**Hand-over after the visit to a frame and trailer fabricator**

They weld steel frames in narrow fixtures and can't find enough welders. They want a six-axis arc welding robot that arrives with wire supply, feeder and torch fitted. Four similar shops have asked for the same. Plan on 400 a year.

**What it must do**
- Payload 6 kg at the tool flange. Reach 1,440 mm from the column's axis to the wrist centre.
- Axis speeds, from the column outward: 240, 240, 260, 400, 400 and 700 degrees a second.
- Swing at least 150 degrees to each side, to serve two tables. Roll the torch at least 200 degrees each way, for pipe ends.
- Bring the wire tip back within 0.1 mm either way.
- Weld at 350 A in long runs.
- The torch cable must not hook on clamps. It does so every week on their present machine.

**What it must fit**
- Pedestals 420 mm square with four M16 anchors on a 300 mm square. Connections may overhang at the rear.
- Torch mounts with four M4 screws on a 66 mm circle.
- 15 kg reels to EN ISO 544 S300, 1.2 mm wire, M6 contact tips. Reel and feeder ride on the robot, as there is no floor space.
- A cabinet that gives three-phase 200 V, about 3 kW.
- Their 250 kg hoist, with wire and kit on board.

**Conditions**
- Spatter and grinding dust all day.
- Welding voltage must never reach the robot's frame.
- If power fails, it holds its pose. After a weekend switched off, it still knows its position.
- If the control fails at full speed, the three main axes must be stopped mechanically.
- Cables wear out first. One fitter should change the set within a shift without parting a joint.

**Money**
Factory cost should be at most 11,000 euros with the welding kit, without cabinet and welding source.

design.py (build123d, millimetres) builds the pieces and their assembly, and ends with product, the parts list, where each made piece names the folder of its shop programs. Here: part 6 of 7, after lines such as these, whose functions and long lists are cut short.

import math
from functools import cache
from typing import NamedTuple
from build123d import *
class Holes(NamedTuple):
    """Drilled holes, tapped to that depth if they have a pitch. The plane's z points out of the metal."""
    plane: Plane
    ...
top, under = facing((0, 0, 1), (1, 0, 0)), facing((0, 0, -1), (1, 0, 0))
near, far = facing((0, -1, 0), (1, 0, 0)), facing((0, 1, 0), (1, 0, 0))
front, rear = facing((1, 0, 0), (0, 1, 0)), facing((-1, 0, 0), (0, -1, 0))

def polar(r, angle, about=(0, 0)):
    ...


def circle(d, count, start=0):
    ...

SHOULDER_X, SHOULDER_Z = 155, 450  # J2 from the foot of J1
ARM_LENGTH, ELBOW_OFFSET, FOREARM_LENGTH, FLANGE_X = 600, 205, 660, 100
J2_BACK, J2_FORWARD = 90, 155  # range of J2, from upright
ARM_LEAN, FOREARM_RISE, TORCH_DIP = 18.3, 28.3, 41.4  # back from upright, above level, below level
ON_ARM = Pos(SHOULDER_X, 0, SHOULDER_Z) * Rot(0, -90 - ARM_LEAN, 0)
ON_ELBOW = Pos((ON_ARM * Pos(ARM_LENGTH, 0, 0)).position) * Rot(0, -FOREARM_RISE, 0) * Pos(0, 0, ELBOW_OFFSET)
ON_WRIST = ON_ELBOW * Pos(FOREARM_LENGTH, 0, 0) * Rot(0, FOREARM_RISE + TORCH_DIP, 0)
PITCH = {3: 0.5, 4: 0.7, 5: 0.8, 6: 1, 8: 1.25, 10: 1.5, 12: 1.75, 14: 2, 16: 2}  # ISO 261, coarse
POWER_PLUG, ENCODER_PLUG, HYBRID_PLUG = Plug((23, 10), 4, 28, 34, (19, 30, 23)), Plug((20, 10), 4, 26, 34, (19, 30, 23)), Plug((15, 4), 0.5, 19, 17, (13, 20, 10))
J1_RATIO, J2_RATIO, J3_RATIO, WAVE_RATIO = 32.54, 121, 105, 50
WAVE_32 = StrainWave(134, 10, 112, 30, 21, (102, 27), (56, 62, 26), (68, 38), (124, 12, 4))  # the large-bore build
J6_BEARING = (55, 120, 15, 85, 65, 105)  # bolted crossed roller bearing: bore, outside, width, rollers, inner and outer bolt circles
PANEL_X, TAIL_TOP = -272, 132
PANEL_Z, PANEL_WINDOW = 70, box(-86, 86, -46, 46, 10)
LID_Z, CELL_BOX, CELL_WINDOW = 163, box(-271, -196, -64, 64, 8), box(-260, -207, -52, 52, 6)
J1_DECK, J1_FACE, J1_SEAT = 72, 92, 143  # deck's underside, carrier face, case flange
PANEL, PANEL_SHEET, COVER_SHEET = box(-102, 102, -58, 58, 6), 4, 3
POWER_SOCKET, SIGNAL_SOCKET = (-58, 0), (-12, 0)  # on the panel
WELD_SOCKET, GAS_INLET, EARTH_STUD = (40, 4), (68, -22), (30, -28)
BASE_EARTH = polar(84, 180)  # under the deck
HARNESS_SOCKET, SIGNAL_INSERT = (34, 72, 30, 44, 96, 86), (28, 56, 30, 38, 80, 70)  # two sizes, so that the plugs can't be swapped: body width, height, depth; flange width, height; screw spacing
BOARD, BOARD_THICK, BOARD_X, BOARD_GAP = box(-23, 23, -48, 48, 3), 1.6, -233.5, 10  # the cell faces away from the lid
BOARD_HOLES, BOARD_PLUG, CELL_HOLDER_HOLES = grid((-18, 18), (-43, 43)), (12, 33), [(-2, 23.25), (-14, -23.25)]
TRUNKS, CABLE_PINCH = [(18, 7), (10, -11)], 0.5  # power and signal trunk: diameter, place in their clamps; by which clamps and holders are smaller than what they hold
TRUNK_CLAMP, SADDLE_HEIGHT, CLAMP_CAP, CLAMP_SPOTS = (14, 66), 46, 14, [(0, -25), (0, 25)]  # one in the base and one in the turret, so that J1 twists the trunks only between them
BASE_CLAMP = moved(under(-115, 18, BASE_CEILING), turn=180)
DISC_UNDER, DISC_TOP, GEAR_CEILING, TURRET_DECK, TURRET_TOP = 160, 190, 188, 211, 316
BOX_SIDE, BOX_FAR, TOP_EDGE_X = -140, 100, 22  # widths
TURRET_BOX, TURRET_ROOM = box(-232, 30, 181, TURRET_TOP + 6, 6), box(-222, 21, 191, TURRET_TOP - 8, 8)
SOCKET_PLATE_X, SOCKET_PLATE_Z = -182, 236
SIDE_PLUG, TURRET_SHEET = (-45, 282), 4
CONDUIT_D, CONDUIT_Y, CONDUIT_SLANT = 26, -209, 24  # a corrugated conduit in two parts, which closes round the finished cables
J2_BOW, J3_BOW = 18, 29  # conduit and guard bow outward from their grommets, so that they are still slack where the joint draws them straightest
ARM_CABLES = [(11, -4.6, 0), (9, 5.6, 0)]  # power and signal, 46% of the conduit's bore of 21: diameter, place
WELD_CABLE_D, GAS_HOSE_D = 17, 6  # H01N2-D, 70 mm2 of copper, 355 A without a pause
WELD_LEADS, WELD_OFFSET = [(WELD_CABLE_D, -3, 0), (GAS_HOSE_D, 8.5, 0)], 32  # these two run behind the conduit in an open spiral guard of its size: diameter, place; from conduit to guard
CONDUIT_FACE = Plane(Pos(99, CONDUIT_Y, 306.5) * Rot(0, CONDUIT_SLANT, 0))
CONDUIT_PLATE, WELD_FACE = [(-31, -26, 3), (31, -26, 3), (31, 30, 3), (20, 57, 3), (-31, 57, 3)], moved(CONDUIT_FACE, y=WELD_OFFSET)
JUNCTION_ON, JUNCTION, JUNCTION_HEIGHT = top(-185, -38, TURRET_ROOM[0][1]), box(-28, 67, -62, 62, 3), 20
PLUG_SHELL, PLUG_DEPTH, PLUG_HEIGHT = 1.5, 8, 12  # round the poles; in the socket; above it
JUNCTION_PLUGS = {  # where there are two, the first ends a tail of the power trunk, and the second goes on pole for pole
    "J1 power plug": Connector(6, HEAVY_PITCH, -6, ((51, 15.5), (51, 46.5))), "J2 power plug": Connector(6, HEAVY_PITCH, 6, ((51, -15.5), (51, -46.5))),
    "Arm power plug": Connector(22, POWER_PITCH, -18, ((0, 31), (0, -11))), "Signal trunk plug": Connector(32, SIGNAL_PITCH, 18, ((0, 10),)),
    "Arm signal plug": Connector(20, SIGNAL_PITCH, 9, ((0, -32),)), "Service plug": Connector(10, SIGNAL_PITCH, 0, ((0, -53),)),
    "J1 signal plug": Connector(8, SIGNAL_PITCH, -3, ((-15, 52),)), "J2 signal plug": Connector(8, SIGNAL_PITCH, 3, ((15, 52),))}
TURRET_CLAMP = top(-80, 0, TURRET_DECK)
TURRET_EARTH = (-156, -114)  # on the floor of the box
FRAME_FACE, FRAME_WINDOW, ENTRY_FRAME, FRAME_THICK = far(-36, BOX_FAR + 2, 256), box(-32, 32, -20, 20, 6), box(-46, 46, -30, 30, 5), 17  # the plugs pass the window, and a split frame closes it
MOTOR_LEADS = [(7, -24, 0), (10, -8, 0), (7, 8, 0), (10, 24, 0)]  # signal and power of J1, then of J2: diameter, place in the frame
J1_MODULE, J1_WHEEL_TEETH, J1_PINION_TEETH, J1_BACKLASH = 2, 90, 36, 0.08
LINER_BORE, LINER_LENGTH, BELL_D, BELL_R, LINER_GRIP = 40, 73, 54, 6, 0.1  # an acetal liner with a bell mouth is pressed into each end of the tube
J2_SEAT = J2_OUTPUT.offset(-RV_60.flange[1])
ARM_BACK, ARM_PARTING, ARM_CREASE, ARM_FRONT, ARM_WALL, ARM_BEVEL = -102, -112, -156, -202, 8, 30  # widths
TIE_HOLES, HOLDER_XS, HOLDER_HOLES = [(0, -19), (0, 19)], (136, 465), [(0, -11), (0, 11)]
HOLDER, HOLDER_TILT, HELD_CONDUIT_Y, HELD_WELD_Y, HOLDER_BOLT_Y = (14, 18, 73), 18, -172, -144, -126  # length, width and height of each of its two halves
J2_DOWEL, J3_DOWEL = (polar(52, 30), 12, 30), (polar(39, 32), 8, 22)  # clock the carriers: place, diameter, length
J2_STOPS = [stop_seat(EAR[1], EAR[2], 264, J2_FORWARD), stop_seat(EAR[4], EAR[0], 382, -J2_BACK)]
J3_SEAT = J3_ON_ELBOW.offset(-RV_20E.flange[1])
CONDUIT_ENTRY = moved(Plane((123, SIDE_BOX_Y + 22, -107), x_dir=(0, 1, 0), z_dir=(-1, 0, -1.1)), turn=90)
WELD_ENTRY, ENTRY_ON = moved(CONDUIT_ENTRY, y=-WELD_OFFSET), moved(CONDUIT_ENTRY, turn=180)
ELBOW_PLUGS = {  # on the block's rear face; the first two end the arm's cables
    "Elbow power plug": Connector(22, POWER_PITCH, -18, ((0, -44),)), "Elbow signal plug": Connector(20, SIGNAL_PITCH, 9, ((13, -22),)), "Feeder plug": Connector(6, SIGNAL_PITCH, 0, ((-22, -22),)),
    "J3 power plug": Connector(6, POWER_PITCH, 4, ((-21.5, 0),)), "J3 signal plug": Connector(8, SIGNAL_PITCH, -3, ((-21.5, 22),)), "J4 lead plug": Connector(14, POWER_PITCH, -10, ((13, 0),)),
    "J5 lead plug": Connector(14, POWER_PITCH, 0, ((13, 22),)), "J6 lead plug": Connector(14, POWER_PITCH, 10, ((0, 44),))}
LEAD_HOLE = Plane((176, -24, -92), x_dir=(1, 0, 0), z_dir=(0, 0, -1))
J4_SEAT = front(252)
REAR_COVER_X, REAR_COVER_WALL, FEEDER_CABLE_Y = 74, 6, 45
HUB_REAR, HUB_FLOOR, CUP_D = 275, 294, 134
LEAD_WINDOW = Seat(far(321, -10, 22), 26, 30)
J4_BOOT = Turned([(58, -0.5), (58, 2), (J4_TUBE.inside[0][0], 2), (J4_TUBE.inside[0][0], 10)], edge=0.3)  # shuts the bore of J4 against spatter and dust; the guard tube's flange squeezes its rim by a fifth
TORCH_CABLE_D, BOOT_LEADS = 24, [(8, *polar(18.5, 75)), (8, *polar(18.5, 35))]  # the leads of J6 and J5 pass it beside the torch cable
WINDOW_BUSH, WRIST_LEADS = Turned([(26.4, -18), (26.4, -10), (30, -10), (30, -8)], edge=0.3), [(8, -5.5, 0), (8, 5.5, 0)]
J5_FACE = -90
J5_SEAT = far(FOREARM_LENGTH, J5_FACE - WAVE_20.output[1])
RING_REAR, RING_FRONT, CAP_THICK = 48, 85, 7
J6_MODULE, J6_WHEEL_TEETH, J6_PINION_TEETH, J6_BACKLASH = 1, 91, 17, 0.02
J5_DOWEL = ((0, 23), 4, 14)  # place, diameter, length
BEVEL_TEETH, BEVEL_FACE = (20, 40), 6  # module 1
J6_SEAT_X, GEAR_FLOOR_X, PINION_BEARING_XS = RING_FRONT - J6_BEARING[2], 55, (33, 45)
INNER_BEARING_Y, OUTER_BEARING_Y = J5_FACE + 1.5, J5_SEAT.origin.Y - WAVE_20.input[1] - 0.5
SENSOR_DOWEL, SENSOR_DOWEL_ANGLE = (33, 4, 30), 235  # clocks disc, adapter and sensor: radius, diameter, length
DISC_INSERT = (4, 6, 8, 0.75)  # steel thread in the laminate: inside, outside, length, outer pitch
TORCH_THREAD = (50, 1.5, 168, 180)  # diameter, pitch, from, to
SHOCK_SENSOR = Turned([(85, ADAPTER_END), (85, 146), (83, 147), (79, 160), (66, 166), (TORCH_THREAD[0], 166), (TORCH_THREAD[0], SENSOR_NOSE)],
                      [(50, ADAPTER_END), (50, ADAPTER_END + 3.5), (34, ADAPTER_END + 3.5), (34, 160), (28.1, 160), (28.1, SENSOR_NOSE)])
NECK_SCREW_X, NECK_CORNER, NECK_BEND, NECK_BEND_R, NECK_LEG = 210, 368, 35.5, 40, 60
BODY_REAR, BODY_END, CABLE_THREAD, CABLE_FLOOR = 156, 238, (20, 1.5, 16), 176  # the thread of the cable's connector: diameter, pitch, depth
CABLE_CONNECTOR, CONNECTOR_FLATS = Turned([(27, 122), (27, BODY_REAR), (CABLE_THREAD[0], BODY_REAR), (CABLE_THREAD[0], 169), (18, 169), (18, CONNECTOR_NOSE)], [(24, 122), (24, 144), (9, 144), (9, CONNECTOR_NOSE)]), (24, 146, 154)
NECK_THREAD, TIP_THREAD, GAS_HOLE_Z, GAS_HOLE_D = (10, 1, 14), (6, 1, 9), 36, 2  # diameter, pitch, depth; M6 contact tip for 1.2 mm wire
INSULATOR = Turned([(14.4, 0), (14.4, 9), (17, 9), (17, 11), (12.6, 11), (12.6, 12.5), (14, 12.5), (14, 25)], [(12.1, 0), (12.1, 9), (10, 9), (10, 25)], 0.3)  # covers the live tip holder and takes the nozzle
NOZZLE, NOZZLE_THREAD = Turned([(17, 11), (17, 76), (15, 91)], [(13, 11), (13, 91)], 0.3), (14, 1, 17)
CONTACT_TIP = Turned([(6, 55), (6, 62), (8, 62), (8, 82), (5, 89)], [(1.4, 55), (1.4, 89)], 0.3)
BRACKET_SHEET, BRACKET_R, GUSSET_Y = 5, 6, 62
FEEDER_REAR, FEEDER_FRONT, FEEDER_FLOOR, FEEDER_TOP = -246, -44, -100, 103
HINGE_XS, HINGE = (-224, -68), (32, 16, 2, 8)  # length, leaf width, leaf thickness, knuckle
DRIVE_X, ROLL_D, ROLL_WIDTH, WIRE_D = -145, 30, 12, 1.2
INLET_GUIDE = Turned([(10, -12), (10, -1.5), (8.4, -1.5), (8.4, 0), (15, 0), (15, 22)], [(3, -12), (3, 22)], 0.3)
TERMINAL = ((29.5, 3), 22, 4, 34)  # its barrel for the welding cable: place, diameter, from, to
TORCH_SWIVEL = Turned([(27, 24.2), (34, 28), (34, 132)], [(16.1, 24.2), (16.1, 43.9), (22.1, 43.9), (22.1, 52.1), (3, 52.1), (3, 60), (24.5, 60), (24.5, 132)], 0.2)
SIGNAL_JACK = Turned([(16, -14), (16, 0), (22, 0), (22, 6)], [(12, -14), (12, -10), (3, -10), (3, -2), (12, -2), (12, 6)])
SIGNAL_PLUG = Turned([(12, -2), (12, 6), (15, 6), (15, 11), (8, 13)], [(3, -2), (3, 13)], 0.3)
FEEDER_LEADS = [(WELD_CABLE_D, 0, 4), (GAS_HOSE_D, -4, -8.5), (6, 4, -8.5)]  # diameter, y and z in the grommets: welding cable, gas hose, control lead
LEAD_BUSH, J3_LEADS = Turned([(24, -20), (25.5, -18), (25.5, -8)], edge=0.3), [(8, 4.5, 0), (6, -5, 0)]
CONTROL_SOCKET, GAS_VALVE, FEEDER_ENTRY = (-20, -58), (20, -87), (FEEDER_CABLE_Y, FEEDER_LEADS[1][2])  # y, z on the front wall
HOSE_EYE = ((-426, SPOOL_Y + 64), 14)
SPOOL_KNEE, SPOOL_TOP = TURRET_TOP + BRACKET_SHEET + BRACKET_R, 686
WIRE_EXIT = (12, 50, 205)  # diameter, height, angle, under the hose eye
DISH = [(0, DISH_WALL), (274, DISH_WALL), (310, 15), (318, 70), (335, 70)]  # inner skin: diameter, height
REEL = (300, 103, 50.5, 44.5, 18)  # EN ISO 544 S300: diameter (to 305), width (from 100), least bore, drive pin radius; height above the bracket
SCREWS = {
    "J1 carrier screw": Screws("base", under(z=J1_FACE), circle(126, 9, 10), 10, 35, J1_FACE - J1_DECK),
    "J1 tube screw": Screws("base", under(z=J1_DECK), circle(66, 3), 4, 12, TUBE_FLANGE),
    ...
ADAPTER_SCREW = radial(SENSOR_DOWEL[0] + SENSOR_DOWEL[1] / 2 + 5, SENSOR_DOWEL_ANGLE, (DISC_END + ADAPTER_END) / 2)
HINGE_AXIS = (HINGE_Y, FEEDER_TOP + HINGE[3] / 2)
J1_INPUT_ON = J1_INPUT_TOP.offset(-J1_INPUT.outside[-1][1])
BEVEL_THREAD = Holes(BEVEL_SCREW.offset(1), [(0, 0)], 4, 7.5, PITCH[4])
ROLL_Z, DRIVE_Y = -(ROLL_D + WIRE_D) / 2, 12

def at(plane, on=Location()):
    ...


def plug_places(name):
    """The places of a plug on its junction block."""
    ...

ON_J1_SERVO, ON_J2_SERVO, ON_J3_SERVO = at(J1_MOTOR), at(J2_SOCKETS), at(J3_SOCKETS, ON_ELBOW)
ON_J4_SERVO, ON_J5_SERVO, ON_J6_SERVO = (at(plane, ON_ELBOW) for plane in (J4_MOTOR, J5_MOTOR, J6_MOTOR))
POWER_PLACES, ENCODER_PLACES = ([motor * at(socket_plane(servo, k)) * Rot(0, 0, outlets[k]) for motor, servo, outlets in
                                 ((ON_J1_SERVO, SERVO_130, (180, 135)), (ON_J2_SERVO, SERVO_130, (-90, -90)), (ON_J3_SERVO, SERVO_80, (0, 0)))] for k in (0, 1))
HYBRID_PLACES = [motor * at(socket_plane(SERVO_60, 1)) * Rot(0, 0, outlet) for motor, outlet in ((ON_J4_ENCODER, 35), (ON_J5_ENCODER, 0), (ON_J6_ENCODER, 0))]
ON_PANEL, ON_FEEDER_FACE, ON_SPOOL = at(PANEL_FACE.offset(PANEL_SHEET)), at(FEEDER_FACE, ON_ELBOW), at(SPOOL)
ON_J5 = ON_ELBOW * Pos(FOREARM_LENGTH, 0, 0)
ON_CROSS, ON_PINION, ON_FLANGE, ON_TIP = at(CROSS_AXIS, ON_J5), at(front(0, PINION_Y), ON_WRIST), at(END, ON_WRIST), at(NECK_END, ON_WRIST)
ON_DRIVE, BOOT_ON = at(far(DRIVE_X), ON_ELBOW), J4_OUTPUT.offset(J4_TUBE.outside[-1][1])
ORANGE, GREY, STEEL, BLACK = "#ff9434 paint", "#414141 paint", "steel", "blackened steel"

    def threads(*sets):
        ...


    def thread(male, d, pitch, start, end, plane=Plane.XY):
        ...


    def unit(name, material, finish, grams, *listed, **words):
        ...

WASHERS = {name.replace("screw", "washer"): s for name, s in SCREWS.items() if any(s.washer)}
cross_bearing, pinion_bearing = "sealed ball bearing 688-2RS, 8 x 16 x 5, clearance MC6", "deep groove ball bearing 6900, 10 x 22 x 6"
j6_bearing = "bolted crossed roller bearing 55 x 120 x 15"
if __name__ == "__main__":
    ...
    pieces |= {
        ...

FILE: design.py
        "Cross inner ring": unit(cross_bearing, STEEL, STEEL, 1.4), "Cross outer ring": unit(cross_bearing, STEEL, STEEL, 2.6), "Pinion inner ring": unit(pinion_bearing, STEEL, STEEL, 3.5), "Pinion outer ring": unit(pinion_bearing, STEEL, STEEL, 6),
        "Bevel pinion": unit("bevel pinion, module 1, 20 teeth, hardened, D bore 8", STEEL, STEEL, 15), "Bevel wheel": unit("bevel wheel, module 1, 40 teeth, hardened, D bore 10", STEEL, STEEL, 58, *threads(BEVEL_THREAD)),
        "Bevel set screw": {"bought": "ISO4026 M4x6"}, "Neck screw": {"bought": "ISO4026 M4x8"}, "Sleeve set screw": {"bought": "ISO4026 M5x8"}, "Adapter set screw": {"bought": "ISO4026 M5x5"}, "Circlip": unit("bore circlip DIN 472 22 x 1, groove 23 x 1.1", "spring steel", BLACK, 1),
        "J6 outer ring": unit(j6_bearing, STEEL, STEEL, 631), "J6 inner ring": unit(j6_bearing, STEEL, STEEL, 369, *threads(Holes(top(z=J6_BEARING[2]), circle(J6_BEARING[4], 8), 5, J6_BEARING[2], PITCH[5]))),
        "Tool dowel": {"bought": "ISO2338 4x10"}, "Shock sensor": unit("torch shock sensor with insulated seat, 24 V contact", "aluminium", "#303030 anodised aluminium", 520, thread(True, *TORCH_THREAD)),

        **{f"{name} dowel": unit(f"diamond locating pin {d} x {length}, hardened and ground", STEEL, STEEL, grams)
           for name, (_, d, length), grams in (("J2", J2_DOWEL, 20), ("J3", J3_DOWEL, 6), ("J5", J5_DOWEL, 1), ("Sensor", SENSOR_DOWEL, 3))},
        "Disc insert": unit("threaded insert M4, outside M6x0.75, 8 long", STEEL, "zinc steel", 1, thread(False, 4, PITCH[4], 0, DISC_INSERT[2]), thread(True, DISC_INSERT[1], DISC_INSERT[3], 0, DISC_INSERT[2])),
        "Cable connector": unit("torch cable connector M20x1.5 for current and gas, 350 A", "brass", "brass", 95, thread(True, *CABLE_THREAD[:2], *(z for _, z in CABLE_CONNECTOR.outside[2:4]))),
        "Neck insulation": unit("glass-silicone sleeving, bore 13, wall 0.7, 250 C, 4 kV", "silicone", "black rubber", 8, flexible=True),
        "Contact tip": unit("contact tip M6 for 1.2 mm wire", "copper", "copper", 10, thread(True, *TIP_THREAD[:2], *(z for _, z in CONTACT_TIP.outside[:2]))),
        "Nozzle insulator": unit("gas nozzle insulator, glass laminate, M10x1 inside and M14x1 outside", "phenolic laminate", "#e8dfb0 plastic", 4,
                                 thread(False, *NECK_THREAD[:2], *(z for _, z in INSULATOR.inside[-2:])), thread(True, *NOZZLE_THREAD[:2], *(z for _, z in INSULATOR.outside[-2:])))}

    # ------------------------------------------------------------ Bodies and joints

    counts = {**{name: len(one.spots) for name, one in JUNCTION_PLUGS.items()}, "J1 liner": 2, "Holder nut": 2, "J2 buffer": 2, "Corner angle": 4, "Wrist plug": 2, "Disc insert": 4,
              "Standoff": 4, "Turret motor plug": 2, "Turret plug": 2, "Spool cover": 2, "Grease plug": 2, "Conduit holder": 4, "Insulator foot": 4, "Foot nut": 4,
              "Box leaf": 2, "Door leaf": 2, "Wrist motor plate": 2, **{name: len(s.spots) for name, s in (SCREWS | WASHERS).items()}}

    def copies(names):
        """The copies of pieces that are listed with commas between them."""
        return [copy for name in names.split(", ") for copy in ([name] if name[-2] == "-" else [f"{name}-{k + 1}" for k in range(counts.get(name, 1))])]

    def stator(axis):
        return f"{axis} stator, {axis} brake, {axis} encoder"

    junction_plugs, elbow_plugs = ", ".join(JUNCTION_PLUGS), ", ".join(ELBOW_PLUGS)
    bodies = {
        "base": "Base, Bottom plate, J1 drain plug, Connector panel, Harness socket, Signal socket, Welding socket, Gas inlet, Earth nut, Battery lid, Lid plug, Standoff, Battery board, Stop block, J1 guard tube, J1 liner, Trunk saddle-1, Trunk cap-1, Tube ring, J1 O-ring, J1 carrier",
        "turret": f"Turret, J1 case, J1 pilot ring, J1 seal, Centre outer ring, Junction block, {junction_plugs}, Trunk saddle-2, Trunk cap-2, Buffer, J1 motor ring, Encoder plug-1, Encoder plug-2, {stator('J1')}, {stator('J2')}, J2 case, J2 pilot ring, J2 seal, Turret motor plug, Entry frame, Top cover, Side cover, Rating plate, Socket plate, Service socket, "
                  "Conduit plate, Plate grommet, Turret plug, Ear plug, J2 drain plug, Spool bracket, Spool gusset, Eye grommet, Spool cover, Spool spindle",
        "J1 centre gear": "J1 input, Centre gear, Centre inner ring", "J1 rotor": "J1 rotor, J1 pinion, End washer", "J2 rotor": "J2 rotor, J2 input", "spool": "Spool hub, Wire reel, Spool nut",
        "lower arm": "Lower arm, J2 carrier, J3 carrier, J2 O-ring, J3 O-ring, Grease plug, Conduit holder, Holder nut, J2 dowel, J3 dowel, J2 buffer, J3 stop pin, J3 buffer",
        "elbow": f"Elbow housing, J3 case, J3 pilot ring, J3 seal, {stator('J3')}, J3 motor plug, J3 drain plug, J4 case, J4 belt, J4 motor plate, {stator('J4')}, Elbow side cover, Elbow rear cover, Cover grommet, Entry grommet, Lead bush, Feeder bracket, "
                 f"Encoder plug-3, Wrist motor plug-1, Elbow block, {elbow_plugs}, Cable collar, Corner angle, Floor plate, "
                 "Insulating plate, Insulator foot, Foot nut, Feeder box, Box leaf, Door catch, Wire drive, Inlet guide, Guide nut, Torch socket, Torch plug, Control socket, Control plug, Socket nut, Gas valve, Valve nut, Grommet",
        "J3 rotor": "J3 rotor, J3 input", "J4 input": "J4 input, J4 pulley", "J4 rotor": "J4 rotor, J4 motor pulley, J4 set screw", "feeder door": "Feeder door, Door leaf", "feed roll": "Feed roll", "torch swivel": "Torch swivel",
        "forearm": f"Forearm, Forearm cover, Forearm gasket, Window bush, Wrist motor plug-2, Wrist motor plug-3, J4 output, J4 guard tube, J4 boot, Wrist motor plate, {stator('J5')}, {stator('J6')}, J5 belt, J6 belt, J5 case",
        "J5 input": "J5 input, J5 pulley, Cross outer ring-2", "J5 rotor": "J5 rotor, J5 motor pulley, J5 set screw", "J6 rotor": "J6 rotor, J6 motor pulley, J6 set screw",
        "wrist": "Wrist body, Wrist cover, Wrist plug, J5 output, J5 dowel, Pinion sleeve, Sleeve set screw, Cross outer ring-1, Pinion outer ring-1, Pinion outer ring-2, Wave spring, Circlip, Tail seal, J6 outer ring, Nose cap, J6 seal",
        "J6 cross shaft": "Cross shaft, J6 pulley, Cross inner ring-1, Cross inner ring-2, Bevel pinion",
        "J6 pinion shaft": "Pinion shaft, Bevel wheel, Bevel set screw, Mesh spacer, Inner spacer, Pinion inner ring-1, Pinion inner ring-2",
        "flange": "Tool flange, J6 wheel, J6 guard tube, J6 inner ring, Tool dowel, Torch disc, Torch adapter, Shock sensor, Torch body, Neck ring, Torch sleeve, Torch nut, Neck screw, Torch neck, Tip holder, Contact tip, Nozzle insulator, Gas nozzle, "
                  "Disc insert, Sensor dowel, Adapter set screw, Cable connector, Connector ring, Neck insulation, Neck jacket"}
    bodies = {body: copies(", ".join([names, *(name for name, s in (SCREWS | WASHERS).items() if s.body == body)])) for body, names in bodies.items()}

    def point(on, *xyz):
        return [round(v, 3) for v in (on * Pos(*xyz)).position]

    def way(on, *xyz):
        return [round(v, 6) for v in (on * Pos(*xyz)).position - on.position]

    def turns(name, on, moves, place, **words):
        return {"name": name, "type": "hinge", "on": on, "moves": moves, "at": point(place, 0, 0, 0), "axis": way(place, 0, 0, 1), **words}

    def spins(body, on, place):
        return turns(body, on, body, place)

    # The ranges are those of each axis alone; where two together would bring the torch or the feeder to the turret or the floor, the controller has a barred zone.
    J3_RISE, J5_DROP = FOREARM_RISE - ARM_LEAN, FOREARM_RISE + TORCH_DIP
    joints = [
        turns("J1", "base", "turret", Pos(0, 0, J1_SEAT), range=[-170, 170]),
        turns("J2", "turret", "lower arm", at(far(SHOULDER_X, J2_SEAT.origin.Y, SHOULDER_Z)), range=[ARM_LEAN - J2_BACK, ARM_LEAN + J2_FORWARD]),
        turns("J3", "lower arm", "elbow", at(J3_SEAT, ON_ELBOW), range=[-86 - J3_RISE, 169 - J3_RISE]),
        turns("J4", "elbow", "forearm", at(J4_SEAT.offset(WAVE_32.flange), ON_ELBOW), range=[-155, 155]),
        turns("J5", "forearm", "wrist", at(near(y=J5_FACE - 9), ON_J5), range=[J5_DROP - 137, J5_DROP + 134]),
        turns("J6", "wrist", "flange", ON_FLANGE * Pos(0, 0, (J6_SEAT_X + RING_FRONT) / 2), range=[-220, 220]),
        spins("J1 centre gear", "turret", at(J1_INPUT_ON.offset(30))), spins("J1 rotor", "turret", ON_J1_SERVO), spins("J2 rotor", "turret", ON_J2_SERVO), spins("J3 rotor", "elbow", ON_J3_SERVO),
        spins("J4 input", "elbow", at(J4_SEAT, ON_ELBOW)), spins("J4 rotor", "elbow", ON_J4_SERVO), spins("J5 input", "forearm", at(J5_SEAT, ON_ELBOW)), spins("J5 rotor", "forearm", ON_J5_SERVO),
        spins("J6 pinion shaft", "wrist", ON_PINION * Pos(0, 0, PINION_BEARING_XS[1])), spins("J6 cross shaft", "wrist", ON_CROSS * Pos(0, 0, INNER_BEARING_Y)), spins("J6 rotor", "forearm", ON_J6_SERVO),
        spins("spool", "turret", ON_SPOOL * Pos(0, 0, DISH[-1][1])), spins("feed roll", "elbow", ON_DRIVE * Pos(0, -ROLL_Z, 30)), spins("torch swivel", "elbow", ON_FEEDER_FACE * Pos(0, 0, 40)),
        turns("feeder door", "elbow", "feeder door", at(rear(HINGE_XS[0], *HINGE_AXIS), ON_ELBOW), range=[0, 190], holds_by=["Door catch-1", "Feeder door-1"])]

    def couple(follows, drive, between, **words):
        return {"follows": follows, "drive": drive, "between": copies(between), **words}

    couples = [
        couple("J1 centre gear", "J1", "J1 input, J1 carrier", ratio=-J1_RATIO, unit=True), couple("J1 rotor", "J1 centre gear", "J1 pinion, Centre gear", ratio=-J1_WHEEL_TEETH / J1_PINION_TEETH),
        couple("J2 rotor", "J2", "J2 input, J2 carrier", ratio=J2_RATIO, unit=True), couple("J3 rotor", "J3", "J3 input, J3 carrier", ratio=J3_RATIO, unit=True),
        couple("J4 input", "J4", "J4 input, J4 output", ratio=-WAVE_RATIO, unit=True), couple("J4 rotor", "J4 input", "J4 motor pulley, J4 pulley", belt="J4 belt-1"),
        couple("J5 input", "J5", "J5 input, J5 output", ratio=WAVE_RATIO, unit=True), couple("J5 rotor", "J5 input", "J5 motor pulley, J5 pulley", belt="J5 belt-1"),
        couple("J6 pinion shaft", "J6", "Pinion shaft, J6 wheel", ratio=-J6_WHEEL_TEETH / J6_PINION_TEETH),
        couple("J6 cross shaft", "J6 pinion shaft", "Bevel pinion, Bevel wheel", ratio=BEVEL_TEETH[1] / BEVEL_TEETH[0]), couple("J6 rotor", "J6 cross shaft", "J6 motor pulley, J6 pulley", belt="J6 belt-1")]
    # Ratings are the lower of the reducer's and the motor's through the gearing, at 0.8 for cycloidal stages, 0.65 for strain wave stages and 0.7 for the J6 train. The controller limits the peak of J6, for the front bearing of its pinion.
    drives = [{"joint": axis, "by": copies(f"{axis} stator, {axis} rotor"), "rated": rated, "peak": peak, "speed": speed, "brake": True, **({"with": "J5"} if axis == "J6" else {})}
              for axis, rated, peak, speed in (("J1", 410, 1200, 240), ("J2", 600, 1500, 240), ("J3", 167, 412, 260), ("J4", 36, 105, 400), ("J5", 25, 56, 400), ("J6", 15, 24, 700))]
    drives.append({"joint": "feed roll", "by": ["Wire drive-1", "Feed roll-1"], "rated": 2, "peak": 5, "speed": 1300})
    joins = [[*copies(pair), how] for how, pairs in {
        "press": ["Centre inner ring, Centre gear", "J1 seal, Turret", "J2 seal, Turret", "J3 seal, Elbow housing", "Tail seal, Wrist body", "J6 seal, Nose cap", "Cross outer ring-1, Wrist body", "Cross outer ring-2, J5 pulley",
                  "Cross inner ring-1, Cross shaft", "Cross inner ring-2, Cross shaft", "Pinion inner ring-1, Pinion shaft",
                  "Pinion inner ring-2, Pinion shaft", "Tool dowel, Tool flange", "Buffer, Stop pin screw", "Lead bush, Elbow housing", "Window bush, Forearm",
                  "J2 dowel, Lower arm", "J3 dowel, Lower arm", "J5 dowel, Wrist body", "J3 buffer, J3 stop pin", "J1 liner-1, J1 guard tube", "J1 liner-2, J1 guard tube"],
        "weld": ["Spool gusset, Spool bracket", "Box leaf-1, Feeder box", "Box leaf-2, Feeder box", "Door leaf-1, Feeder door", "Door leaf-2, Feeder door", *(f"{copy}, Feeder box" for copy in copies("Corner angle, Floor plate"))],
        "snap": ["Circlip, Pinion sleeve", "Grommet, Feeder box", "Cover grommet, Elbow rear cover", "Plate grommet, Conduit plate", "Entry grommet, Elbow housing", "Eye grommet, Spool bracket"],
        "glue": ["Rating plate, Side cover", "Forearm gasket, Forearm"]}.items() for pair in pairs]

    # ------------------------------------------------------------ Order of assembly

    # The nose cap and the covers of base, turret, elbow and wrist are closed on liquid gasket. Each bearing is pressed on by its tight ring alone, and those of the cross shaft by both at once.
    # The J1 motor stands behind the ear, under that of J2, and comes out after it: the arm is laid on its rear buffer for this, and J2 is zeroed again at its gauge holes.
    # The harness is finished and tested on its board. Its plugs pass the liners of J1 and the windows one by one; frame, clamps, holders, grommets, conduit and guard then close round it.
    UP, DOWN, NEAR, FAR, BEHIND = [0, 0, 1], [0, 0, -1], [0, -1, 0], [0, 1, 0], [-1, 0, 0]
    AHEAD, ASTERN, ABOVE, TOOLWARD = way(ON_ELBOW, 1, 0, 0), way(ON_ELBOW, -1, 0, 0), way(ON_ELBOW, 0, 0, 1), way(ON_WRIST, 1, 0, 0)
    WRISTWARD = way(ON_WRIST, -1, 0, 0)
    FRAMES = {"lower arm": ON_ARM, **dict.fromkeys(("elbow", "J3 rotor", "J4 input", "forearm", "J5 input"), ON_ELBOW), "J6 cross shaft": ON_J5, "wrist": ON_WRIST, "flange": ON_WRIST}

    def put(names, side=None, travel=450):
        return {"put": [names] if names[0] == "@" else copies(names), **({"from": side, "travel": travel} if side else {})}

    def lead_in(names, *moves):
        return {**put(names), "path": [[round(length * v, 3) for v in side] for side, length in moves]}

    def screw(name, travel=None):
        s = SCREWS[name]
        names = [name.replace("screw", "washer"), name] if any(s.washer) else [name]
        return [put(one, way(FRAMES.get(s.body, Location()), *s.plane.z_dir), travel or s.length + 150) for one in names]

    def group(name, side, *steps, travel=450):
        return [{"group": name, "steps": [step for item in steps for step in (item if isinstance(item, list) else [item])]}, put("@" + name, side, travel)]

    def motor(axis):
        return f"{stator(axis)}, {axis} rotor"

    def belt_motor(axis, k, place):
        return group(f"{axis} motor", NEAR, put(motor(axis)), put(f"Wrist motor plate-{k}", NEAR), screw(f"{axis} motor screw"), put(f"Wrist motor plug-{k + 1}", way(HYBRID_PLACES[k], 0, 0, 1), 30),
                     put(f"{axis} motor pulley", NEAR), put(f"{axis} set screw", way(place, 1, 0, 0), 60))

    def holder(k, outward, slide):
        """Its halves are bolted together outside. It goes into the arm aslant, past the tie pad, and is then stood up."""
        side, back = way(ON_ARM, 0, 0, 1), way(ON_ARM, 0, 0, -1)
        steps, _ = group(f"holder {k}", None, put(f"Conduit holder-{2 * k}"), put(f"Conduit holder-{2 * k - 1}", side), put(f"Holder bolt-{k}", side), put(f"Holder nut-{k}", back))
        tilt = {"at": point(ON_ARM, HOLDER_XS[k - 1] - outward * HOLDER[0] / 2, ARM_FRONT + ARM_WALL, 0), "axis": side, "angle": outward * HOLDER_TILT}
        return [steps, {**lead_in(f"@holder {k}", (way(ON_ARM, outward, 0, 0), slide), (way(ON_ARM * Rot(0, 0, outward * HOLDER_TILT), 0, -1, 0), 100)), "turn": tilt}]

    def wind(name):
        """A closed belt is bent over its pulleys with the motor slid in, and is then tensioned in the slots; "wound" is the nearest word"""
        return {"put": copies(name), "in_place": "wound"}

    order = [
        put("Base"), put("Stop block", UP), screw("Stop screw"), put("J1 drain plug", FAR), put("J1 O-ring", UP),
        group("battery", UP, put("Battery lid"), put("Lid plug", UP), put("Standoff", DOWN), screw("Spacer screw"), put("Battery board", DOWN), screw("Board screw")), screw("Lid screw"),
        group("turret", UP, put("Turret"), put("J1 seal", DOWN), screw("Stop pin screw"), put("Buffer", DOWN),
              group("J1 reducer", DOWN, put("J1 case, J1 carrier, J1 input"), put("J1 pilot ring", UP), group("centre gear", UP, put("Centre gear"), put("Centre outer ring, Centre inner ring", UP)), screw("Centre gear screw")), screw("J1 case screw")),
        screw("J1 carrier screw"), group("J1 tube", DOWN, put("J1 guard tube"), put("Tube ring", UP)), screw("J1 tube screw"), put("J1 liner-1", DOWN), lead_in("J1 liner-2", (UP, LINER_LENGTH + 2), (BEHIND, 45), (UP, 300)),
        put("Trunk saddle-1", DOWN), put("Trunk cap-1", DOWN), screw("Base clamp screw"), screw("Base earth screw"), put("Turret plug-1", UP), put("J1 motor ring", UP),
        group("J1 motor", UP, put(motor("J1")), put("J1 pinion", DOWN), put("End washer", DOWN), screw("Pinion screw")), screw("J1 motor screw", 360),
        put("J2 seal", FAR), group("J2 reducer", NEAR, put("J2 case, J2 carrier, J2 input"), put("J2 pilot ring", FAR)), screw("J2 case screw"), put(motor("J2"), FAR), screw("J2 motor screw", 220), screw("J2 input screw"),
        put("J2 drain plug", FAR), put("Ear plug", NEAR), put("Entry frame", FAR), screw("Frame screw"), put("Turret motor plug-1, Encoder plug-1", FAR), put("Turret motor plug-2, Encoder plug-2", UP),
        put("Conduit plate", way(at(CONDUIT_FACE), 0, 0, 1)), screw("Conduit plate screw"), put("Plate grommet", way(at(CONDUIT_FACE), 0, 0, 1), 40),
        group("lower arm", NEAR, put("Lower arm"), put("J2 O-ring, J3 O-ring, J2 dowel, J3 dowel", FAR), put("J3 stop pin", FAR), put("J3 buffer", FAR),
              *[put(f"J2 buffer-{k + 1}", way(ON_ARM, *seat.z_dir), 20) for k, seat in enumerate(J2_STOPS)], holder(1, -1, 30), holder(2, 1, 39), screw("Holder screw")),
        screw("J2 carrier screw"),
        group("elbow", FAR, put("Elbow housing"), put("Entry grommet", way(at(CONDUIT_ENTRY, ON_ELBOW), 0, 0, 1), 30), lead_in("Lead bush", (ABOVE, 40), (AHEAD, 150)),
              put("J3 seal", FAR), group("J3 reducer", NEAR, put("J3 case, J3 carrier, J3 input"), put("J3 pilot ring", FAR)), screw("J3 case screw"), put(motor("J3"), FAR), screw("J3 motor screw"), screw("J3 input screw"),
              put("J3 drain plug", FAR), put("J3 motor plug, Encoder plug-3", AHEAD),
              group("J4 reducer", AHEAD, put("J4 case, J4 output, J4 input"), put("J4 pulley", ASTERN), screw("J4 pulley screw")), screw("J4 case screw"),
              put("J4 motor plate", NEAR), screw("J4 plate screw"),
              group("J4 motor", ASTERN, put(motor("J4")), put("J4 motor pulley", AHEAD), put("J4 set screw", NEAR), put("Wrist motor plug-1", FAR, 30)), screw("J4 motor screw"), wind("J4 belt"),
              put(f"Elbow block, {elbow_plugs}", NEAR), screw("Elbow block screw")),
        screw("J3 carrier screw"), put("Grease plug", NEAR), put("Elbow rear cover", ASTERN), screw("Rear cover screw"), put("Cover grommet, Cable collar", ASTERN), screw("Collar screw"), put("Elbow side cover", NEAR), screw("Elbow cover screw"),
        put("Feeder bracket", ASTERN), screw("Shelf screw"), screw("Stay screw"), put("Insulating plate", ABOVE), screw("Insulation screw"), put("Insulator foot", ABOVE),
        group("feeder", ABOVE, put("Feeder box"), put("Corner angle, Floor plate", NEAR), put("Wire drive, Feed roll", NEAR), screw("Drive screw"), put("Door catch", NEAR), screw("Catch screw"), put("Inlet guide", ASTERN),
              lead_in("Guide nut", (AHEAD, 12), (NEAR, 150)), put("Control socket", AHEAD), lead_in("Socket nut", (ASTERN, 14), (NEAR, 150)), put("Grommet", AHEAD), put("Torch socket", AHEAD),
              lead_in("Gas valve", (ASTERN, 29), (ABOVE, 2), (NEAR, 150)), put("Valve nut", AHEAD)),
        lead_in("Foot nut", (ABOVE, 10), (NEAR, 200)), put("Feeder door", NEAR), put("Box leaf-1, Door leaf-1", ABOVE), put("Box leaf-2, Door leaf-2", ABOVE), put("Torch plug, Torch swivel", AHEAD), put("Control plug", AHEAD, 30), put("J4 guard tube", AHEAD),
        group("forearm", AHEAD, put("Forearm"), put("J4 boot", ASTERN)), screw("J4 output screw"), lead_in("Window bush", (FAR, 14), (AHEAD, 150)), put("J5 case, J5 output, J5 input", FAR), screw("J5 case screw"),
        belt_motor("J5", 1, ON_J5_SERVO), screw("J5 plate screw"), belt_motor("J6", 2, ON_J6_SERVO), screw("J6 plate screw"),
        group("wrist", FAR, put("Wrist body"), put("J5 dowel", NEAR), put("Wrist plug-1", WRISTWARD), put("Wrist plug-2", FAR)), screw("J5 output screw"),
        group("cross shaft", FAR, put("Cross shaft"), put("Cross outer ring-1, Cross inner ring-1", FAR)),
        put("J5 pulley", NEAR), screw("J5 pulley screw"), put("Cross outer ring-2, Cross inner ring-2", NEAR), wind("J5 belt"), put("J6 pulley", NEAR), screw("J6 pulley screw"), wind("J6 belt"), put("Bevel pinion", FAR), screw("Bevel screw"), put("Bevel wheel", FAR),
        group("pinion cartridge", TOOLWARD, put("Pinion sleeve"),
              group("pinion shaft", WRISTWARD, put("Pinion shaft"),
                    *[put(names, WRISTWARD) for names in ("Pinion outer ring-2, Pinion inner ring-2", "Inner spacer", "Pinion outer ring-1, Pinion inner ring-1")]),
              put("Wave spring", WRISTWARD), put("Circlip", WRISTWARD), put("Mesh spacer", WRISTWARD)),
        put("Bevel set screw, Sleeve set screw", FAR), put("Tail seal", TOOLWARD),
        group("flange", TOOLWARD, put("J6 outer ring, J6 inner ring"), put("J6 wheel", WRISTWARD), screw("J6 wheel screw"), put("J6 guard tube", TOOLWARD), put("Tool flange", TOOLWARD), screw("Flange screw"), put("Tool dowel", TOOLWARD)),
        put("Nose cap", TOOLWARD), screw("J6 bearing screw"), put("J6 seal", TOOLWARD), put("Wrist cover", FAR), screw("Wrist cover screw"), put("Forearm gasket", NEAR), put("Forearm cover", NEAR), screw("Forearm cover screw"),
        group("torch disc", TOOLWARD, put("Torch disc"), put("Disc insert", TOOLWARD)), screw("Disc screw"),
        group("torch adapter", TOOLWARD, put("Torch adapter"), put("Sensor dowel", TOOLWARD), put("Adapter set screw", way(at(ADAPTER_SCREW, ON_FLANGE), 0, 0, 1))), put("Shock sensor", TOOLWARD), screw("Sensor screw"),
        group("torch body", TOOLWARD, put("Torch body"), put("Neck ring", TOOLWARD), screw("Neck clamp screw"), put("Connector ring", WRISTWARD), put("Cable connector", WRISTWARD)), put("Torch sleeve", TOOLWARD), put("Torch nut", TOOLWARD),
        group("torch neck", TOOLWARD, put("Torch neck"), {**put("Neck insulation"), "along": "Torch neck-1"}, {**put("Neck jacket"), "along": "Neck insulation-1"}),
        put("Neck screw", FAR), *[put(name, way(ON_TIP, 0, 0, 1), 120) for name in ("Tip holder", "Contact tip", "Nozzle insulator", "Gas nozzle")],
        group("connector panel", BEHIND, put("Connector panel"), put("Harness socket, Signal socket, Welding socket, Gas inlet", BEHIND), screw("Socket screw"), screw("Earth screw"), put("Earth nut", [1, 0, 0])), screw("Panel screw"),
        put("Bottom plate", DOWN), screw("Bottom screw"),
        put(f"Junction block, {junction_plugs}", UP, 200), screw("Junction screw"), put("Trunk saddle-2", UP, 200), put("Trunk cap-2", UP, 200), screw("Turret clamp screw"),
        screw("Turret earth screw"), put("Top cover", UP, 60), screw("Top cover screw"),
        group("side cover", NEAR, put("Side cover"), put("Rating plate", NEAR), put("Turret plug-2", NEAR)), screw("Side cover screw"),
        group("socket plate", NEAR, put("Socket plate"), put("Service socket", FAR), screw("Insert screw")), screw("Socket plate screw"),
        group("spool bracket", FAR, put("Spool bracket"), put("Spool gusset", UP)), screw("Spool bracket screw"), put("Eye grommet", UP, 40), put("Spool cover-1", FAR), put("Spool spindle, Spool hub", FAR), screw("Hub screw"), put("Wire reel", FAR), put("Spool nut", FAR),
        put("Spool cover-2", FAR), screw("Spool cover screw")]
    order = [step for item in order for step in (item if isinstance(item, list) else [item])]

    # ------------------------------------------------------------ Cables

    def run(body, on, *stations):
        """Stations of a cable on a body, each a point and a direction in that body's frame."""
        return [[body, point(on, *spot), way(on, *Vector(heading).normalized())] for spot, heading in zip(stations[::2], stations[1::2])]

    def cable(d, *runs, finish="black rubber"):
        return {"d": d, "finish": finish, "through": [station for stations in runs for station in stations]}

    X, Y, Z, BACK, IN, LOW = (1, 0, 0), (0, 1, 0), (0, 0, 1), (-1, 0, 0), (0, -1, 0), (0, 0, -1)
    WORLD = Location()
    SOCKET_BACK, EARTH_END = PANEL_X - PANEL_SHEET + HARNESS_SOCKET[2], (PANEL_X - PANEL_SHEET + SCREWS["Earth screw"].length + 1, -EARTH_STUD[0], PANEL_Z + EARTH_STUD[1])
    TURRET_EARTH_END = (*TURRET_EARTH, TURRET_ROOM[0][1] + 6)
    BREAKOUT = (FEEDER_FRONT - 8, FEEDER_CABLE_Y + FEEDER_LEADS[2][1], FEEDER_LEADS[2][2])  # where the control lead splits into its pairs
    NECK_TANGENT = NECK_BEND_R * math.tan(math.radians(NECK_BEND / 2))
    MOUTH, ENTRY = at(CONDUIT_FACE.offset(-6)), at(CONDUIT_ENTRY.offset(-8), ON_ELBOW)
    WELD_MOUTH, GUARD_END = at(WELD_FACE.offset(-6)), at(WELD_ENTRY.offset(-8), ON_ELBOW)

    def outlet(body, place, size):
        """Into a motor's plug."""
        return run(body, place, (size.outlet[1], 0, size.outlet[2]), BACK)

    def from_plug(name, heading=Z, k=-1):
        return run("turret" if name in JUNCTION_PLUGS else "elbow", plug_places(name)[k], (0, 0, PLUG_HEIGHT), heading)

    def up_the_arm(plate, entry, held):
        """From the turret's grommet through both holders to the elbow's. It bows outward over each joint, clear of the arm's rims; a joint that folds only adds to this slack."""
        return (run("turret", at(plate), (0, 0, -6), Z, (0, 0, TURRET_SHEET + 2), Z) + run("turret", WORLD, (134, plate.origin.Y - J2_BOW, 382), (0.4, -0.3, 1))
                + run("lower arm", ON_ARM, (60, plate.origin.Y + 7, 0), (1, 0.7, 0), *[one for x in HOLDER_XS for one in ((x, held, 0), X)], (535, entry.origin.Y, 0), (1, -0.75, -0.1))
                + run("elbow", ON_ELBOW, (55, entry.origin.Y - J3_BOW, -171), (1, 0.4, 0.9)) + run("elbow", at(entry, ON_ELBOW), (0, 0, 2), LOW, (0, 0, -8), LOW))

    def window(k):
        """Through the bush in the forearm's wall."""
        return run("forearm", at(LEAD_WINDOW.plane, ON_ELBOW), (*WRIST_LEADS[k][1:], -14), LOW)

    def boot(k):
        """Through the boot in the bore of J4."""
        return run("forearm", at(BOOT_ON, ON_ELBOW), (*BOOT_LEADS[k][1:], -20), Z, (*BOOT_LEADS[k][1:], J4_BOOT.outside[-1][1] - 4), Z)

    def frame(k):
        return run("turret", at(FRAME_FACE), (*MOTOR_LEADS[k][1:], -4), Z, (*MOTOR_LEADS[k][1:], FRAME_THICK), Z)

    def riser(x, y):
        """Up the liners of J1."""
        return run("base", WORLD, (x, y, J1_DECK + 14), Z) + run("turret", WORLD, (x, y, TURRET_DECK - 14), Z)

    def clamp(body, plane, k):
        """Through a trunk's seat in a clamp."""
        return run(body, at(plane), *[one for side in (1, -1) for one in ((side * TRUNK_CLAMP[0] / 2, TRUNKS[k][1], SADDLE_HEIGHT), BACK)])

    def to_feeder(k, x):
        """Through the grommet of the elbow's rear cover, and on to this x."""
        _, y, z = FEEDER_LEADS[k]
        return run("elbow", ON_ELBOW, (REAR_COVER_X + REAR_COVER_WALL + 2, FEEDER_CABLE_Y + y, z), BACK, (x, FEEDER_CABLE_Y + y, z), BACK)

    def to_j3(k):
        """Through the bush in the elbow's floor."""
        return run("elbow", at(LEAD_HOLE, ON_ELBOW), (*J3_LEADS[k][1:], LEAD_BUSH.outside[0][1]), Z, (*J3_LEADS[k][1:], LEAD_BUSH.outside[-1][1]), Z)

    # Supply rails, all from the cabinet, which holds the fuses, the six drives, the stop buttons and the contactors that cut the drives and drop the brakes:
    # - motor power, three-phase 200 V; J1 and J2 11 A (33 A peak, on 2.5 mm2), J3 4 A (12 A, 0.75 mm2), each wrist motor 1.5 A (4.5 A, 0.5 mm2): power socket, power trunk, junction block,
    #   which it reaches in three tails of 5, 5 and 20 cores; from there one lead to each of J1 and J2, and the arm's power cable of 21 cores to the elbow block, with one lead to each of J3 to J6;
    #   every lead has a plug at both ends, and no plug fits the socket of another circuit;
    # - earth: power socket to the stud on the panel and on to the base; one core of the power trunk to the turret's earth screw, and on to the junction block; one core in each power lead to the motor's frame, and so to its link;
    # - brakes, 24 V, 3.5 A in all, one output for each: two more cores in each motor's power lead;
    # - encoders, 5 V, 0.6 A in all, one serial input for each: signal socket, signal trunk (32 cores), junction block, the arm's signal cable (18), elbow block, one lead to each encoder
    #   (the wrist motors have one hybrid lead); supply and backup are shared, and 10 cores go to the service socket; each encoder reads its motor's thermal protector and reports it on that line;
    # - encoder backup, 3.6 V, 0.2 mA, from the fused lithium cell on the battery board: battery lead to the signal socket;
    # - welding current, 350 A in runs, from the welding source: welding socket, welding cable of 70 mm2, torch socket, torch cable, connector, body, neck, tip holder, contact tip; it returns through the work;
    # - shielding gas: inlet, hose, valve, torch socket, torch cable, neck, cross holes of the tip holder, nozzle;
    # - feed motor 24 V 3 A, gas valve 24 V 0.25 A and the shock sensor's contact, an input of the stop circuit: signal trunk, the arm's signal cable, control lead, control socket and torch cable.
    cables = [
        cable(TRUNKS[0][0], run("base", WORLD, (SOCKET_BACK, -POWER_SOCKET[0], PANEL_Z), X), clamp("base", BASE_CLAMP, 0), run("base", WORLD, (-59, 22, 22), (1, -0.2, -0.05), (-28, 15, 29), (1, -0.25, 0.55), (-4, 10, 52), (0.6, -0.1, 1)), riser(5, 8.5),
              run("turret", WORLD, (0, 7, 221), (-0.45, -0.1, 1), (-18, 5, 244), (-1, 0, 0.8), (-40, 6, 255), (-1, 0.05, 0.25)), clamp("turret", TURRET_CLAMP, 0)),
        cable(8, clamp("turret", TURRET_CLAMP, 0)[1:], run("turret", WORLD, (-124, -11, 251), (-1, -1, -0.9)), from_plug("J1 power plug", LOW, 0)),
        cable(8, clamp("turret", TURRET_CLAMP, 0)[1:], run("turret", WORLD, (-133, -39, 250), (-0.1, -1, -0.65)), from_plug("J2 power plug", LOW, 0)),
        cable(ARM_CABLES[0][0], clamp("turret", TURRET_CLAMP, 0)[1:], run("turret", WORLD, (-167, -4, 258), (-1, -0.15, -0.7)), from_plug("Arm power plug", LOW, 0)),
        cable(TRUNKS[1][0], run("base", WORLD, (SOCKET_BACK, -SIGNAL_SOCKET[0], PANEL_Z), X), clamp("base", BASE_CLAMP, 1), run("base", WORLD, (-66, 6, 25), (1, -0.05, -0.05)), riser(-8, 1),
              run("turret", WORLD, (-25, -6, 237), (-0.9, -0.25, 1)), clamp("turret", TURRET_CLAMP, 1), run("turret", WORLD, (-142, -21, 271), (-1, -0.2, -0.1)), from_plug("Signal trunk plug", LOW)),
        cable(WELD_CABLE_D, run("base", WORLD, (-236, -WELD_SOCKET[0], PANEL_Z + WELD_SOCKET[1]), X, (-163, -38, 53), (1, 0.05, -0.5), (-66, -22, 17), (1, 0.25, 0.05), (-15, -10, 41), (0.85, 0.15, 1)), riser(1.5, -9.5),
              run("turret", WORLD, (-23, -30, 271), (-0.9, -1, 1), (-65, -86, 292), (-0.45, -1, -0.1), (-63, -155, 263), (0.7, -1, -0.7), (31, -187, 244), (1, 0.1, 0.35)), run("turret", WELD_MOUTH, (*WELD_LEADS[0][1:], 0), Z)),
        cable(GAS_HOSE_D, run("base", WORLD, (-250, -GAS_INLET[0], PANEL_Z + GAS_INLET[1]), X, (-111, -58, 24), (1, 0.15, -0.2), (-13, -20, 22), (1, 0.65, 0.65)), riser(15, -0.5),
              run("turret", WORLD, (8, -57, 253), (-0.05, -1, 0.1), (25, -131, 228), (0.8, -1, -0.65), (76, -169, 222), (1, -0.45, 0.5)), run("turret", WELD_MOUTH, (*WELD_LEADS[1][1:], 0), Z)),
        cable(CONDUIT_D, up_the_arm(WELD_FACE, WELD_ENTRY, HELD_WELD_Y)),

        cable(WELD_CABLE_D, run("elbow", GUARD_END, (*WELD_LEADS[0][1:], 0), LOW), run("elbow", ON_ELBOW, (165, -136, -56), (0.45, 1, 0.45), (169, -68, -49), (-0.25, 1, -0.05), (139, 21, -16), (-0.85, 1, 0.8)), to_feeder(0, REAR_COVER_X - 2), run("elbow", ON_FEEDER_FACE, (*TERMINAL[0], TERMINAL[3]), LOW)),
        cable(GAS_HOSE_D, run("elbow", GUARD_END, (*WELD_LEADS[1][1:], 0), LOW), run("elbow", ON_ELBOW, (180, -101, -86), (-0.4, 1, 0.5), (159, -52, -62), (-0.45, 1, 0.45), (136, -5, -38), (-0.55, 1, 0.55)), to_feeder(1, FEEDER_FRONT - 4),
              run("elbow", ON_ELBOW, (-66, 37, -17), (-0.8, -0.55, -1), (-68, GAS_VALVE[0] + 6, GAS_VALVE[1] + 34), LOW)),
        cable(4, run("base", WORLD, (BOARD_X + BOARD_PLUG[0], -BOARD_PLUG[1], LID_Z - BOARD_GAP - BOARD_THICK), LOW, (-217, -16, 106), (-0.4, 0.3, -1), (SOCKET_BACK, -SIGNAL_SOCKET[0], PANEL_Z + 20), BACK), finish="red plastic"),
        cable(ARM_CABLES[0][0], from_plug("Arm power plug"), run("turret", WORLD, (-143, -97, 299), (0.9, -1, 0.35), (-38, -183, 262), (1, -0.4, -0.3), (18, -200, 255), (1, -0.2, 0.05)), run("turret", MOUTH, (*ARM_CABLES[0][1:], 0), Z)),
        cable(ARM_CABLES[1][0], from_plug("Arm signal plug"), run("turret", WORLD, (-137, -113, 290), (1, -0.9, 0.2), (-38, -188, 238), (1, -0.4, -0.5), (33, -206, 226), (1, -0.15, 0.15)), run("turret", MOUTH, (*ARM_CABLES[1][1:], 0), Z)),
        cable(5, from_plug("Service plug"), run("turret", WORLD, (SOCKET_PLATE_X - 10, BOX_SIDE + 16, SOCKET_PLATE_Z + 20), IN)),
        cable(MOTOR_LEADS[0][0], from_plug("J1 signal plug"), run("turret", WORLD, (-114, 26, 282), (1, 0.45, -0.25)), frame(0), run("turret", WORLD, (-25, 165, 290), (1, 0, 0.6)), outlet("turret", ENCODER_PLACES[0], ENCODER_PLUG)),
        cable(MOTOR_LEADS[1][0], from_plug("J1 power plug"), run("turret", WORLD, (-82, 29, 283), (1, 0.35, -0.05)), frame(1), run("turret", WORLD, (5, 176, 280), (1, 0.2, 0.4)), outlet("turret", POWER_PLACES[0], POWER_PLUG)),
        cable(MOTOR_LEADS[2][0], from_plug("J2 signal plug"), run("turret", WORLD, (-129, -6, 304), (1, -0.15, 0.4), (-40, 29, 279), (0.5, 1, -0.6)), frame(2),
              run("turret", WORLD, (49, 209, 234), (0.9, 0.6, 0.3), (147, 226, 333), (0.5, 0, 1), (155, 212, 478), (0.1, -0.2, 0.8)), outlet("turret", ENCODER_PLACES[1], ENCODER_PLUG)),
        cable(MOTOR_LEADS[3][0], from_plug("J2 power plug"), run("turret", WORLD, (-101, -47, 304), (1, 0.9, 0.5), (-36, 19, 286), (0.7, 1, -0.65)), frame(3),
              run("turret", WORLD, (59, 193, 250), (1, 0.6, 0.4), (127, 210, 332), (0.2, 0, 0.7), (119, 195, 496), (0.1, -0.3, 1), (136, 148, 538), (0.7, -0.9, 0.5)), outlet("turret", POWER_PLACES[1], POWER_PLUG)),
        cable(CONDUIT_D, up_the_arm(CONDUIT_FACE, CONDUIT_ENTRY, HELD_CONDUIT_Y)),
        cable(ARM_CABLES[0][0], run("elbow", ENTRY, (*ARM_CABLES[0][1:], 0), LOW), run("elbow", ON_ELBOW, (144, -196, -69), (0.9, 0.3, 1)), from_plug("Elbow power plug", LOW)),
        cable(ARM_CABLES[1][0], run("elbow", ENTRY, (*ARM_CABLES[1][1:], 0), LOW), run("elbow", ON_ELBOW, (155, -205, -59), (0.35, 0.2, 1)), from_plug("Elbow signal plug", LOW)),
        cable(J3_LEADS[0][0], from_plug("J3 power plug"), run("elbow", ON_ELBOW, (157, -141, -26), (-0.25, 1, -0.7), (186, -35, -47), (-0.45, 1, -0.9)), to_j3(0), run("elbow", ON_ELBOW, (155, 0, -128), (-1, 0.75, -0.35)), outlet("elbow", POWER_PLACES[2], POWER_PLUG)),
        cable(J3_LEADS[1][0], from_plug("J3 signal plug"), run("elbow", ON_ELBOW, (136, -148, -10), (-0.5, 0.75, -1), (172, -72, -36), (0.5, 1, 0.15)), to_j3(1), run("elbow", ON_ELBOW, (138, 37, -130), (-0.55, 1, 0)), outlet("elbow", ENCODER_PLACES[2], ENCODER_PLUG)),
        cable(FEEDER_LEADS[2][0], from_plug("Feeder plug"), run("elbow", ON_ELBOW, (138, -138, -34), (-0.8, 1, -0.1), (139, -20, -32), (0, 1, 0.2)), to_feeder(2, BREAKOUT[0])),
        cable(WRIST_LEADS[0][0], from_plug("J4 lead plug"), run("elbow", ON_ELBOW, (138, -179, 15), (-0.8, 1, 1), (133, -69, 51), (-0.55, 1, -0.9)), outlet("elbow", HYBRID_PLACES[0], HYBRID_PLUG)),
        cable(WRIST_LEADS[0][0], from_plug("J6 lead plug"), run("elbow", ON_ELBOW, (153, -145, 38), (-0.15, 1, 0.05), (156, -60, 30), (0.35, 1, -0.45), (199, -10, 14), (1, 0.55, 0.2)),
              boot(0), run("forearm", ON_ELBOW, (305, -1, 20), (1, -0.8, 0.2)), window(0), run("forearm", ON_ELBOW, (301, -59, 33), (-0.9, -0.8, 1), (289, -63, 56), (-0.2, 0.2, 1), (297, -56, 82), (1, 0.3, 1)), outlet("forearm", HYBRID_PLACES[2], HYBRID_PLUG)),
        cable(WRIST_LEADS[1][0], from_plug("J5 lead plug"), run("elbow", ON_ELBOW, (146, -163, 28), (-0.25, 1, 0.4), (159, -38, 39), (0.45, 1, -0.35), (193, -1, 20), (1, 0.5, -0.3)),
              boot(1), run("forearm", ON_ELBOW, (315, 5, 19), (0.9, -1, 0.5)), window(1), run("forearm", ON_ELBOW, (357, -75, 28), (1, -0.7, 0.95), (369, -79, 45), (0.5, 0.05, 1), (395, -49, 79), (1, 0.8, 0.45)), outlet("forearm", HYBRID_PLACES[1], HYBRID_PLUG)),
        cable(3, run("elbow", ON_ELBOW, BREAKOUT, BACK, (DRIVE_X + 32, 58, 10), BACK)),
        cable(3, run("elbow", ON_ELBOW, BREAKOUT, BACK, (-69, 53, -41), LOW, (-66, GAS_VALVE[0] + 13, GAS_VALVE[1] + 16), IN)),
        cable(3, run("elbow", ON_ELBOW, BREAKOUT, BACK, (-82, 31, -37), (0.1, -0.6, -1), (-79, -13, -48), (0.5, -1, -1), (FEEDER_FRONT + SIGNAL_JACK.inside[1][1], *CONTROL_SOCKET), X)),
        cable(3, run("elbow", ON_ELBOW, (FEEDER_FRONT + SIGNAL_PLUG.outside[-1][1], *CONTROL_SOCKET), X, (FEEDER_FRONT + 38, -6, -15), Z)),
        cable(GAS_HOSE_D, run("elbow", ON_ELBOW, (-57, GAS_VALVE[0] - 7, GAS_VALVE[1] + 34), Z, (-57, 6, -13), Z), finish="blue plastic"),
        cable(TORCH_CABLE_D, run("torch swivel", ON_FEEDER_FACE, (0, 0, TORCH_SWIVEL.inside[-2][1]), Z), run("elbow", ON_ELBOW, (190, 0, 0), X), run("forearm", ON_ELBOW, (HUB_FLOOR, 0, 0), X, (410, 0, 30), X, (600, 0, 21), (1, 0, -0.4)),
              run("wrist", ON_WRIST, (RING_REAR + 10, 0, 0), X), run("flange", ON_WRIST, (CABLE_CONNECTOR.inside[1][1], 0, 0), X)),
        cable(3, run("flange", ON_WRIST, (FLANGE_X, 0, 13.5), X, (CABLE_CONNECTOR.outside[0][1], 0, 15.3), X, (SHOCK_SENSOR.inside[3][1], 0, 15.5), X)),
        cable(4, run("base", WORLD, (SOCKET_BACK, -POWER_SOCKET[0], PANEL_Z - 24), X, (-225, 10, 38), (-0.7, -1, 0.3), EARTH_END, BACK), finish="green plastic"),
        cable(4, run("base", WORLD, EARTH_END, X, (-174, -28, 22), (1, 0, -0.2), (-107, -19, 24), (1, 0.5, 0.55), (*BASE_EARTH, J1_DECK - 6), Z), finish="green plastic"),
        cable(4, clamp("turret", TURRET_CLAMP, 0)[1:], run("turret", WORLD, (-121, -65, 251), (-0.05, -1, -0.05), (-139, -105, 236), (-0.95, -0.8, -1), TURRET_EARTH_END, LOW), finish="green plastic"),
        cable(4, run("turret", WORLD, TURRET_EARTH_END, (1, -0.2, 1), (-133, -110, 205), (1, 1.1, 0.2)), run("turret", at(JUNCTION_ON), (56, JUNCTION[0][1], 14), Y), finish="green plastic"),
        cable(WIRE_D, run("turret", ON_SPOOL, (*polar((REEL[0] - 24) / 2, WIRE_EXIT[2] - 29), WIRE_EXIT[1]), (-0.07, -1, 0)), run("turret", WORLD, (*HOSE_EYE[0], SPOOL_TOP + BRACKET_R), Z),
              run("elbow", ON_ELBOW, (FEEDER_REAR - INLET_GUIDE.outside[-1][1], 0, 0), X, (FEEDER_FRONT + TORCH_SWIVEL.inside[-2][1], 0, 0), X), finish="copper"),
